**Background**

Operators of vacuum and plasma chambers need to look in through a DN100 port while the process runs. A plain window lets radio-frequency fields out, and loose parts can fall on the glass. We need an ISO-K viewport with a mesh screen on its vacuum side. It is a premium product: tightness comes before cost, but the cost must suit small batches.

**Goals**

- Clear view at least 60 mm across.
- Screen at least 55% open, with openings no wider than 1.5 mm, for fields at 13.56 MHz.
- Screen earthed to the flange through less than 0.1 ohm, at points no more than 30 mm apart, centre to centre.
- Helium leak below 2e-10 mbar l/s, before and after baking.
- 300 units a year.

**Constraints**

- Port to ISO 1609, ISO-K100: flange 130 mm across; sealing face Ra 0.8 µm or finer, with circular lay.
- The port's centring ring has a lip 101.7 mm across and 2 mm high. It needs a 102 mm locating wall, and the space from 90 to 102 mm kept free, 4.5 mm deep.
- Claw clamps need a back groove from 115 to 125 mm, 2 mm deep, and a rim 12 to 12.5 mm thick. A bolting collar's retaining ring needs a half-round rim groove, R1.5, centred 5.2 mm from the sealing face.
- No more than 18 mm deep behind the sealing face, and 1 mm proud of it.
- One atmosphere, inward only; vacuum to 1e-9 mbar.
- -20 to 200 °C, heated no faster than 2 K a minute.
- Argon, nitrogen and oxygen plasma; no elastomer, glue or trapped gas on the vacuum side.

**Design reasoning**

**What has to be solved**

The port fixes the outside of the flange. The hard part is joining glass to steel so that the joint stays tight through a 200 °C bake. Three loads matter:

- Atmosphere on the glass. On a seal 71.9 mm across inside: 0.1013 MPa × π × 35.95² = 411 N, always toward the chamber.
- Heat. Stainless steel grows about 17 ppm/K and sealing glass about 5. At a radius of 34.8 mm and 180 K of heating, they part by 34.8 × 11.85e-6 × 180 = 0.074 mm.
- Field. The screen must carry its currents to the flange, but no pressure.

**Decisions on the glass and its seal**

1. **The glass is fused in, not clamped on an O-ring.** A clamped window could be replaced, but the brief bars elastomers, and a fluoroelastomer ring is usually limited to a lasting 150 °C. The price is that a scratched window means a new unit.

2. **A sleeve of Kovar stands between glass and flange.** Fusing the glass straight to stainless steel would save a piece. Cooling from a 510 °C anneal to 20 °C, the two would differ by 11.85e-6 × 490 = 0.58%. Fully restrained in its plane, a disc of 64 GPa glass would see 0.0058 × 64 GPa / (1 − 0.2), or about 460 MPa, and the edges of the bond would turn part of that into tension. I allow 7 MPa of lasting tension. Kovar matches borosilicate 7056 glass, at 5.15 ppm/K.

3. **The window is 77 mm across and 6.35 mm thick.** As a simply supported disc it sees 1.2 × 0.1013 × (35.95 / 6.35)² = 3.9 MPa in the middle of its vacuum face. A 5 mm disc would see 6.3 MPa, which leaves little for stress locked in at sealing.

4. **The glass sits in a pocket in the flange.** Wholly behind the flange, the stack would be 12.4 + 0.8 + 6.35 = 19.6 mm, over the 18 mm allowed. The pocket is 79 mm across and 6 mm deep. It leaves 1.0 mm round the glass, 0.5 mm round the sleeve's cup and 0.85 mm behind its lip, so the flange never bears on the seal.

5. **The sleeve lies on the vacuum side of the glass.** The atmosphere then presses the glass onto the sleeve's lip, and the sleeve into its seat in the flange. The seal is in compression.

**Decisions on the bakeout**

6. **The sleeve has a thin waist.** Its wall is 0.3 mm, so it bends before it passes much movement to the glass. Pressure puts only 411 / (π × 68.6 × 0.3) = 6.4 MPa along it, and 0.1013 × 34.45 / 0.3 = 11.6 MPa round it. A 2 mm taper leads to a 0.6 mm cuff at the weld.

7. **The flange has a thin weld lip.** In a solid bore, the cuff would have to stretch with the flange: 11.85e-6 × 180 × 138 GPa = 294 MPa, above a hot yield of about 270 MPa. A trepan 1.6 mm wide and 5.4 mm deep frees a lip 0.7 mm thick, which shares the movement. My estimate for the cuff is then 210 MPa through the wall and 300 MPa at its skin. The skin would still yield, so the joint's life over repeated bakes must be worked out, then tested.

8. **The rim is 12.4 mm thick.** The standard has 12 mm, but the clamps take up to 12.5 mm. The extra leaves a 1.0 mm web between trepan and pocket; at 12 mm it would be 0.6 mm.

9. **Two cones guide the sleeve, both at 30° to the axis.** One opens the 69.6 mm bore to 71 mm and leads the 69.5 mm cuff in. The other closes to 69.1 mm and stops the cuff flush with the sealing face. The weld is on the vacuum side, so the gap behind it opens to air and traps nothing.

**Decisions on the screen**

10. **Plain-woven 304 wire cloth, 16 mesh, wire 0.35 mm.** The pitch is 25.4 / 16 = 1.59 mm and the opening 1.24 mm. The open area is (1.24 / 1.59)² = 61%.

11. **The cloth is spot-welded, not held under a screwed ring.** It is 0.72 mm thick, so even a 0.5 mm ring on top would exceed the 1 mm limit, and screws add places that trap gas. Nine tacks on a 79 mm circle stand 79 × sin 20° = 27.0 mm apart. Eight would stand 30.2 mm apart and miss the target.

12. **The land under the screen is flush with the sealing face.** One finishing cut makes both. The screen is 88 mm across, so no wire reaches the centring groove at 90 mm.

**Making 300 a year**

- **Flange, stainless steel 304:** sawn from bar, with the air side and bores turned. The face grooves and trepan are milled, as this shop's lathe has no face-grooving tool. This asks for a trepan as wide as a stock cutter. The sealing face is turned last, which gives it circular lay and keeps jaw marks off it.
- **Sleeve, Kovar:** turned from annealed tube in one chucking, with the waist cut last, so that the wall is stiff for the other cuts. A draw die would not pay at this volume. It is then fired in wet hydrogen and oxidised for the glass.
- **Window, bought:** a polished disc of Corning 7056, 77 × 6.35 mm. A flame rounds its outer edge at sealing.
- **Screen, bought:** an 88 mm disc of stock cloth.

**Order of assembly**

1. Clean all pieces.
2. Set the window in the sleeve's cup and preheat both to 500 °C. Heat the cup by induction until the glass wets it; only the glass rim softens, so the faces keep their polish.
3. Anneal at 510 °C and check the locked-in stress under a polariscope. Strip the oxide from all the bare Kovar. What stays under the glass shows as a black ring.
4. Bring sleeve and flange together from the air side until nose and seat meet.
5. Laser-weld the edge all round, with a heat sink in the bore.
6. Leak-test and clean the inner glass face, while it can still be reached.
7. Centre the screen and spot-weld it, working on alternating sides.
8. Clean, bake at 200 °C, heating no faster than 2 K a minute, then leak-test again and pack.

**Check against the brief**

| Target | Verdict |
|---|---|
| View 60 mm or more | Met: 68.3 mm, the sleeve's bore |
| Screen 55% open, openings to 1.5 mm | Met: 61%, 1.24 mm |
| Earth points to 30 mm apart | Met: 27.0 mm |
| Under 0.1 ohm | To be tested |
| Leak below 2e-10 mbar l/s, before and after baking | To be tested |
| ISO-K100 port, centring ring, clamps and collar | Met: 130 mm across, rim 12.4 mm, grooves as given, with floor radii of 0.76 mm (centring) and 1.5 mm (claws) |
| Sealing face Ra 0.8 µm, circular lay | Lay met by turning; roughness to be tested |
| 18 mm behind the face, 1 mm proud | Met: 14.4 mm and 0.72 mm |
| One atmosphere, inward | Not yet shown for the glass: 3.9 MPa of the 7 MPa allowed leaves 3.1 MPa for stress locked in at sealing, still to be measured. The waist sees 6.4 MPa along and 11.6 MPa round it; bending where it meets the lip is to be tested |
| 1e-9 mbar | To be tested, with a metal seal on the port |
| -20 to 200 °C at 2 K a minute | Open: the cuff's skin passes yield at 200 °C; life to be worked out, then tested |
| Argon, nitrogen and oxygen plasma; no elastomer, glue or trapped gas | Met by the choice of materials and joints; fluorine would frost the glass |
| 300 a year at a cost that suits small batches | Processes suit the volume; not costed |

**Weak spots**

- The weld bead, the skin beside it and the lip's foot will probably take a small permanent set in the first full bake. The bead's life is not worked out. At the foot, the lead-in cone passes under the trepan's corner and leaves only 0.5 mm of metal. This stays open: the buyer must say how many bakes the unit has to last, and the strain at bead and foot must be checked against that number before release. If they fall short, the weld lip or the lead-in cone must be reshaped.
- Near the seal I estimate 5.6 MPa in the glass at 200 °C with the chamber vented. A poor match between batches of glass and alloy could take it past 7 MPa, so the polariscope check is essential.
- The glass stands 2 mm proud of the back face. Sinking it would shorten the waist that protects it. The unit must lie on a soft pad.
- The inner glass face can only be rinsed through the screen.
- A fluoroelastomer O-ring on the port would limit the joint to about 1e-8 mbar and a lasting 150 °C. That misses the brief's 1e-9 mbar and 200 °C, so the buyer must be asked whether the port can take a metal seal.

design.py (build123d, millimetres) builds the pieces and their assembly, and ends with product, the parts list, where each made piece names the folder of its shop programs. Its other words: bodies: what moves as one, the first standing still; joins: how the copies of a body hold; order: each copy with the way it comes from, and how far; part_of: the larger machine; yearly: how many are made in a year; spec: the ratings, loads, sizes and flows of such a product.

FILE: design.py
"""DN100 ISO-K viewport with a spot-welded mesh screen, lying vacuum side up."""
from math import pi, radians, sqrt, tan

from build123d import *


# Flange, ISO 1609 ISO-K100
FLANGE_D = 130
FLANGE_T = 12.4
RIM_CHAMFER = 0.6
EDGE_BREAK = 0.3
RECESS_D = 102  # takes the ISO100 centring ring
RECESS_DEPTH, RECESS_R = 4.5, 0.76  # ISO-K depth and floor radius
LAND_D = 90  # carries the screen, flush with the sealing face
CLAW_OD, CLAW_ID, CLAW_R = 125, 115, 1.5  # takes the ISO-K claw clamps
CLAW_DEPTH = 2  # ISO-K depth
COLLAR_R, COLLAR_Z = 1.5, 7.2  # takes the retaining ring of an ISO 1609 bolting collar
POCKET_D = 79
POCKET_DEPTH = 6  # keeps the flange off the glass seal
SHOULDER_R = 0.4

# Weld lip: a thin ring, cut free by a trepan, that gives as the flange outgrows the sleeve in a bakeout
WELD_LIP_D = 71
WELD_D = 69.6  # its bore
TREPAN_W = 1.6
TREPAN_DEPTH = 5.4
LEAD_D, SEAT_D, CONE_ANGLE = 71, 69.1, 30  # one cone leads the sleeve in, the other stops it flush
CONE_RISE = 0.5 / tan(radians(CONE_ANGLE))  # for each mm of diameter
LEAD_Z = POCKET_DEPTH + (LEAD_D - WELD_D) * CONE_RISE
SEAT_Z = FLANGE_T - (WELD_D - SEAT_D) * CONE_RISE

# Window
WINDOW_D, WINDOW_R = 77, 2.5
WINDOW_T = 6.35  # under 4 MPa at one atmosphere
WINDOW_PROUD = 2  # beyond the flange's back face
SEAL_FACE_Z = WINDOW_PROUD + FLANGE_T

# Sleeve
APERTURE, BEND_R = 68.3, 1.8
CUP_D = 78
CUP_BORE, CUP_H, CUP_R = WINDOW_D + 0.2, 1.2, 0.2  # centres the glass for sealing
LIP_T, ROOT_R = 0.8, 1.2  # the cup's floor, and the radius behind it
WAIST_D = APERTURE + 2 * 0.3  # bends in a bakeout, and so spares the glass
CUFF_D, CUFF_H, TAPER_H = WELD_D - 0.1, 1, 2  # the weld end, about as thick as the weld lip
NOSE_H = (CUFF_D - SEAT_D) * CONE_RISE
SLEEVE_H = SEAL_FACE_Z - WINDOW_T  # its weld end is flush with the land

# Screen: plain weave, 16 mesh, 61% open
SCREEN_D, PITCH, WIRE_D = 88, 25.4 / 16, 0.35
CRIMP = 0.18  # a wire rises and falls so far at its crossings
SCREEN_T = 4 * CRIMP
WIRES = int(SCREEN_D / 2 / PITCH)  # on each side of the middle
WEAVE_ANGLE = 39
TACKS, TACK_D, TACK_CIRCLE = 9, 4.5, 79


def corners(section, *places):
    """The corners of a half section that lie nearest to each (diameter, height)."""
    return [section.vertices().sort_by_distance((d / 2, z))[0] for d, z in places]


def make_flange():
    """Air side on z = 0, sealing face up."""
    with BuildPart() as flange:
        with BuildSketch(Plane.XZ) as section:
            # Ring with the window pocket, the lead-in, the weld bore and the sleeve's seat
            Polygon((POCKET_D / 2, 0), (FLANGE_D / 2, 0), (FLANGE_D / 2, FLANGE_T), (SEAT_D / 2, FLANGE_T),
                    (WELD_D / 2, SEAT_Z), (WELD_D / 2, LEAD_Z),
                    (LEAD_D / 2, POCKET_DEPTH), (POCKET_D / 2, POCKET_DEPTH), align=None)
            # Centring groove
            with Locations(((RECESS_D + LAND_D) / 4, FLANGE_T)):
                RectangleRounded((RECESS_D - LAND_D) / 2, 2 * RECESS_DEPTH, RECESS_R, mode=Mode.SUBTRACT)
            # Claw groove
            with Locations(((CLAW_OD + CLAW_ID) / 4, 0)):
                RectangleRounded((CLAW_OD - CLAW_ID) / 2, 2 * CLAW_DEPTH, CLAW_R, mode=Mode.SUBTRACT)
            # Collar groove
            with Locations((FLANGE_D / 2, COLLAR_Z)):
                Circle(COLLAR_R, mode=Mode.SUBTRACT)
            # Trepan round the weld lip
            with Locations(((WELD_LIP_D + TREPAN_W) / 2, FLANGE_T)):
                Rectangle(TREPAN_W, 2 * TREPAN_DEPTH, mode=Mode.SUBTRACT)
            fillet(corners(section, (POCKET_D, POCKET_DEPTH)), SHOULDER_R)
            chamfer(corners(section, (FLANGE_D, 0), (FLANGE_D, FLANGE_T)), RIM_CHAMFER)
            chamfer(corners(section, (RECESS_D, FLANGE_T), (LAND_D, FLANGE_T), (CLAW_OD, 0), (CLAW_ID, 0),
                            (FLANGE_D, COLLAR_Z - COLLAR_R), (FLANGE_D, COLLAR_Z + COLLAR_R),
                            (POCKET_D, 0)), EDGE_BREAK)
        revolve(axis=Axis.Z)
    return flange.part


def make_window():
    """Air face on z = 0, with a rounded edge."""
    with BuildPart() as window:
        with BuildSketch():
            Circle(WINDOW_D / 2)
        extrude(amount=WINDOW_T)
        fillet(window.edges().sort_by(Axis.Z)[0], WINDOW_R)
        chamfer(window.edges().sort_by(Axis.Z)[-1], EDGE_BREAK)  # clears the cup's corner
    return window.part


def make_sleeve():
    """Stepped cup between glass and flange. Its oxidised lip, on z = 0, is the black ring behind the glass."""
    with BuildPart() as sleeve:
        with BuildSketch(Plane.XZ) as section:
            # Cup, waist, cuff and the nose that meets the flange's seat
            Polygon((APERTURE / 2, 0), (CUP_BORE / 2, 0), (CUP_BORE / 2, -CUP_H), (CUP_D / 2, -CUP_H),
                    (CUP_D / 2, LIP_T), (WAIST_D / 2, LIP_T), (WAIST_D / 2, SLEEVE_H - CUFF_H - TAPER_H),
                    (CUFF_D / 2, SLEEVE_H - CUFF_H), (CUFF_D / 2, SLEEVE_H - NOSE_H),
                    (SEAT_D / 2, SLEEVE_H), (APERTURE / 2, SLEEVE_H), align=None)
            fillet(corners(section, (CUP_BORE, 0)), CUP_R)
            fillet(corners(section, (WAIST_D, LIP_T)), ROOT_R)
            fillet(corners(section, (APERTURE, 0)), BEND_R)
        revolve(axis=Axis.Z)
    return sleeve.part


def crimped_wire(row):
    """One wire along x, over and under the cross wires, cut off at the screen's edge."""
    y = (row + 0.5) * PITCH
    knuckles = [((k + 0.5) * PITCH, y, SCREEN_T / 2 + CRIMP * (-1) ** (row + k)) for k in range(-WIRES - 2, WIRES + 2)]
    kept = sqrt((SCREEN_D / 2) ** 2 - y ** 2) / knuckles[-1][0]
    with BuildPart() as wire:
        with BuildLine() as line:
            Polyline(knuckles)
        path = line.wire().trim((1 - kept) / 2, (1 + kept) / 2)
        with BuildSketch(Plane(path @ 0, z_dir=path % 0)):
            Circle(WIRE_D / 2)
        sweep(path=path, transition=Transition.RIGHT)
    return wire.part


def make_screen():
    """Wire cloth lying on z = 0, with the nuggets that its spot welds leave."""
    warp = [crimped_wire(row) for row in range(-WIRES, WIRES)]
    weft = [wire.rotate(Axis.Z, 90) for wire in warp]
    with BuildPart() as nuggets:
        with BuildSketch():
            with PolarLocations(TACK_CIRCLE / 2, TACKS):
                Circle(TACK_D / 2)
        extrude(amount=SCREEN_T)
    return Compound([*warp, *weft, nuggets.part])


if __name__ == "__main__":
    assembly = Compound(children=[
        Location((0, 0, WINDOW_PROUD)) * make_flange(),  # Flange-1
        Location((0, 0, WINDOW_T)) * make_sleeve(),  # Sleeve-1
        Location((0, 0, 0)) * make_window(),  # Window-1
        Location((0, 0, SEAL_FACE_Z), WEAVE_ANGLE) * make_screen(),  # Screen-1
    ])

product = {
    "name": "DN100 ISO-K viewport with mesh screen",
    "yearly": 300,
    "pieces": {
        "Flange": {"folder": "flange", "material": "stainless steel 304", "finish": "stainless steel"},
        # The black is furnace oxide under the glass only; the rest is pickled bright Kovar
        "Sleeve": {"folder": "sleeve", "material": "nickel alloy Kovar", "finish": "blackened steel",
                   "inside": "stainless steel"},
        # 5.15 ppm/K, matched to Kovar. Bought as a plain disc; a flame rounds its edge as it is sealed in
        "Window": {"bought": f"polished disc {WINDOW_D} x {WINDOW_T}, Kovar-sealing glass Corning 7056",
                   "material": "borosilicate glass 7056", "finish": "clear", "grams": 67},
        # Bought as plain cloth; the nuggets drawn with it form when it is welded on
        "Screen": {"bought": f"woven wire cloth disc {SCREEN_D}, 16 mesh, wire {WIRE_D}",
                   "material": "stainless steel 304", "finish": "stainless steel", "grams": 6},
    },
    "bodies": {"viewport": ["Flange-1", "Sleeve-1", "Window-1", "Screen-1"]},
    "joins": [
        # A matched glass-to-metal seal. An induction coil heats the oxidised cup, so only the glass that lies
        # on it melts and the faces keep their polish; it is annealed at 510 C
        ["Window-1", "Sleeve-1", "weld"],
        ["Sleeve-1", "Flange-1", "weld"],  # laser edge weld all round, on the vacuum side
        ["Screen-1", "Flange-1", "weld"],  # resistance spot welds from one side, which also earth the screen
    ],
    "order": [
        {"group": "glazed sleeve", "steps": [
            {"put": ["Window-1"]},
            {"put": ["Sleeve-1"], "from": [0, 0, 1], "travel": 20}]},
        {"put": ["@glazed sleeve"]},
        {"put": ["Flange-1"], "from": [0, 0, 1], "travel": 30},  # until its seat meets the sleeve's nose
        {"put": ["Screen-1"], "from": [0, 0, 1], "travel": 20},
    ],
    "part_of": "vacuum chamber",
    "spec": {
        "size": [FLANGE_D, FLANGE_D, SEAL_FACE_Z + SCREEN_T],
        "grams": 840,
        "mates": [["Flange-1", "ISO-K100 flange", [0, 0, SEAL_FACE_Z], [0, 0, 1]]],
        "vacuum": ["Flange-1", "Sleeve-1", "Window-1", "Screen-1"],
        "wetted": ["Flange-1", "Sleeve-1", "Window-1", "Screen-1"],
        "meets": ["Ar plasma", "N2", "O2 plasma"],
        # The viewport's own ratings; a port that seals it with an FKM ring keeps to 1e-8 mbar and a lasting 150 C
        "mbar": 1e-9, "bake_c": 200, "range_c": [-20, 200],
        # One atmosphere on the glass inside its seal
        "loads": [{"on": "Window-1", "newtons": round(0.1013 * pi * (APERTURE / 2 + BEND_R) ** 2), "way": [0, 0, 1]}],
    },
}
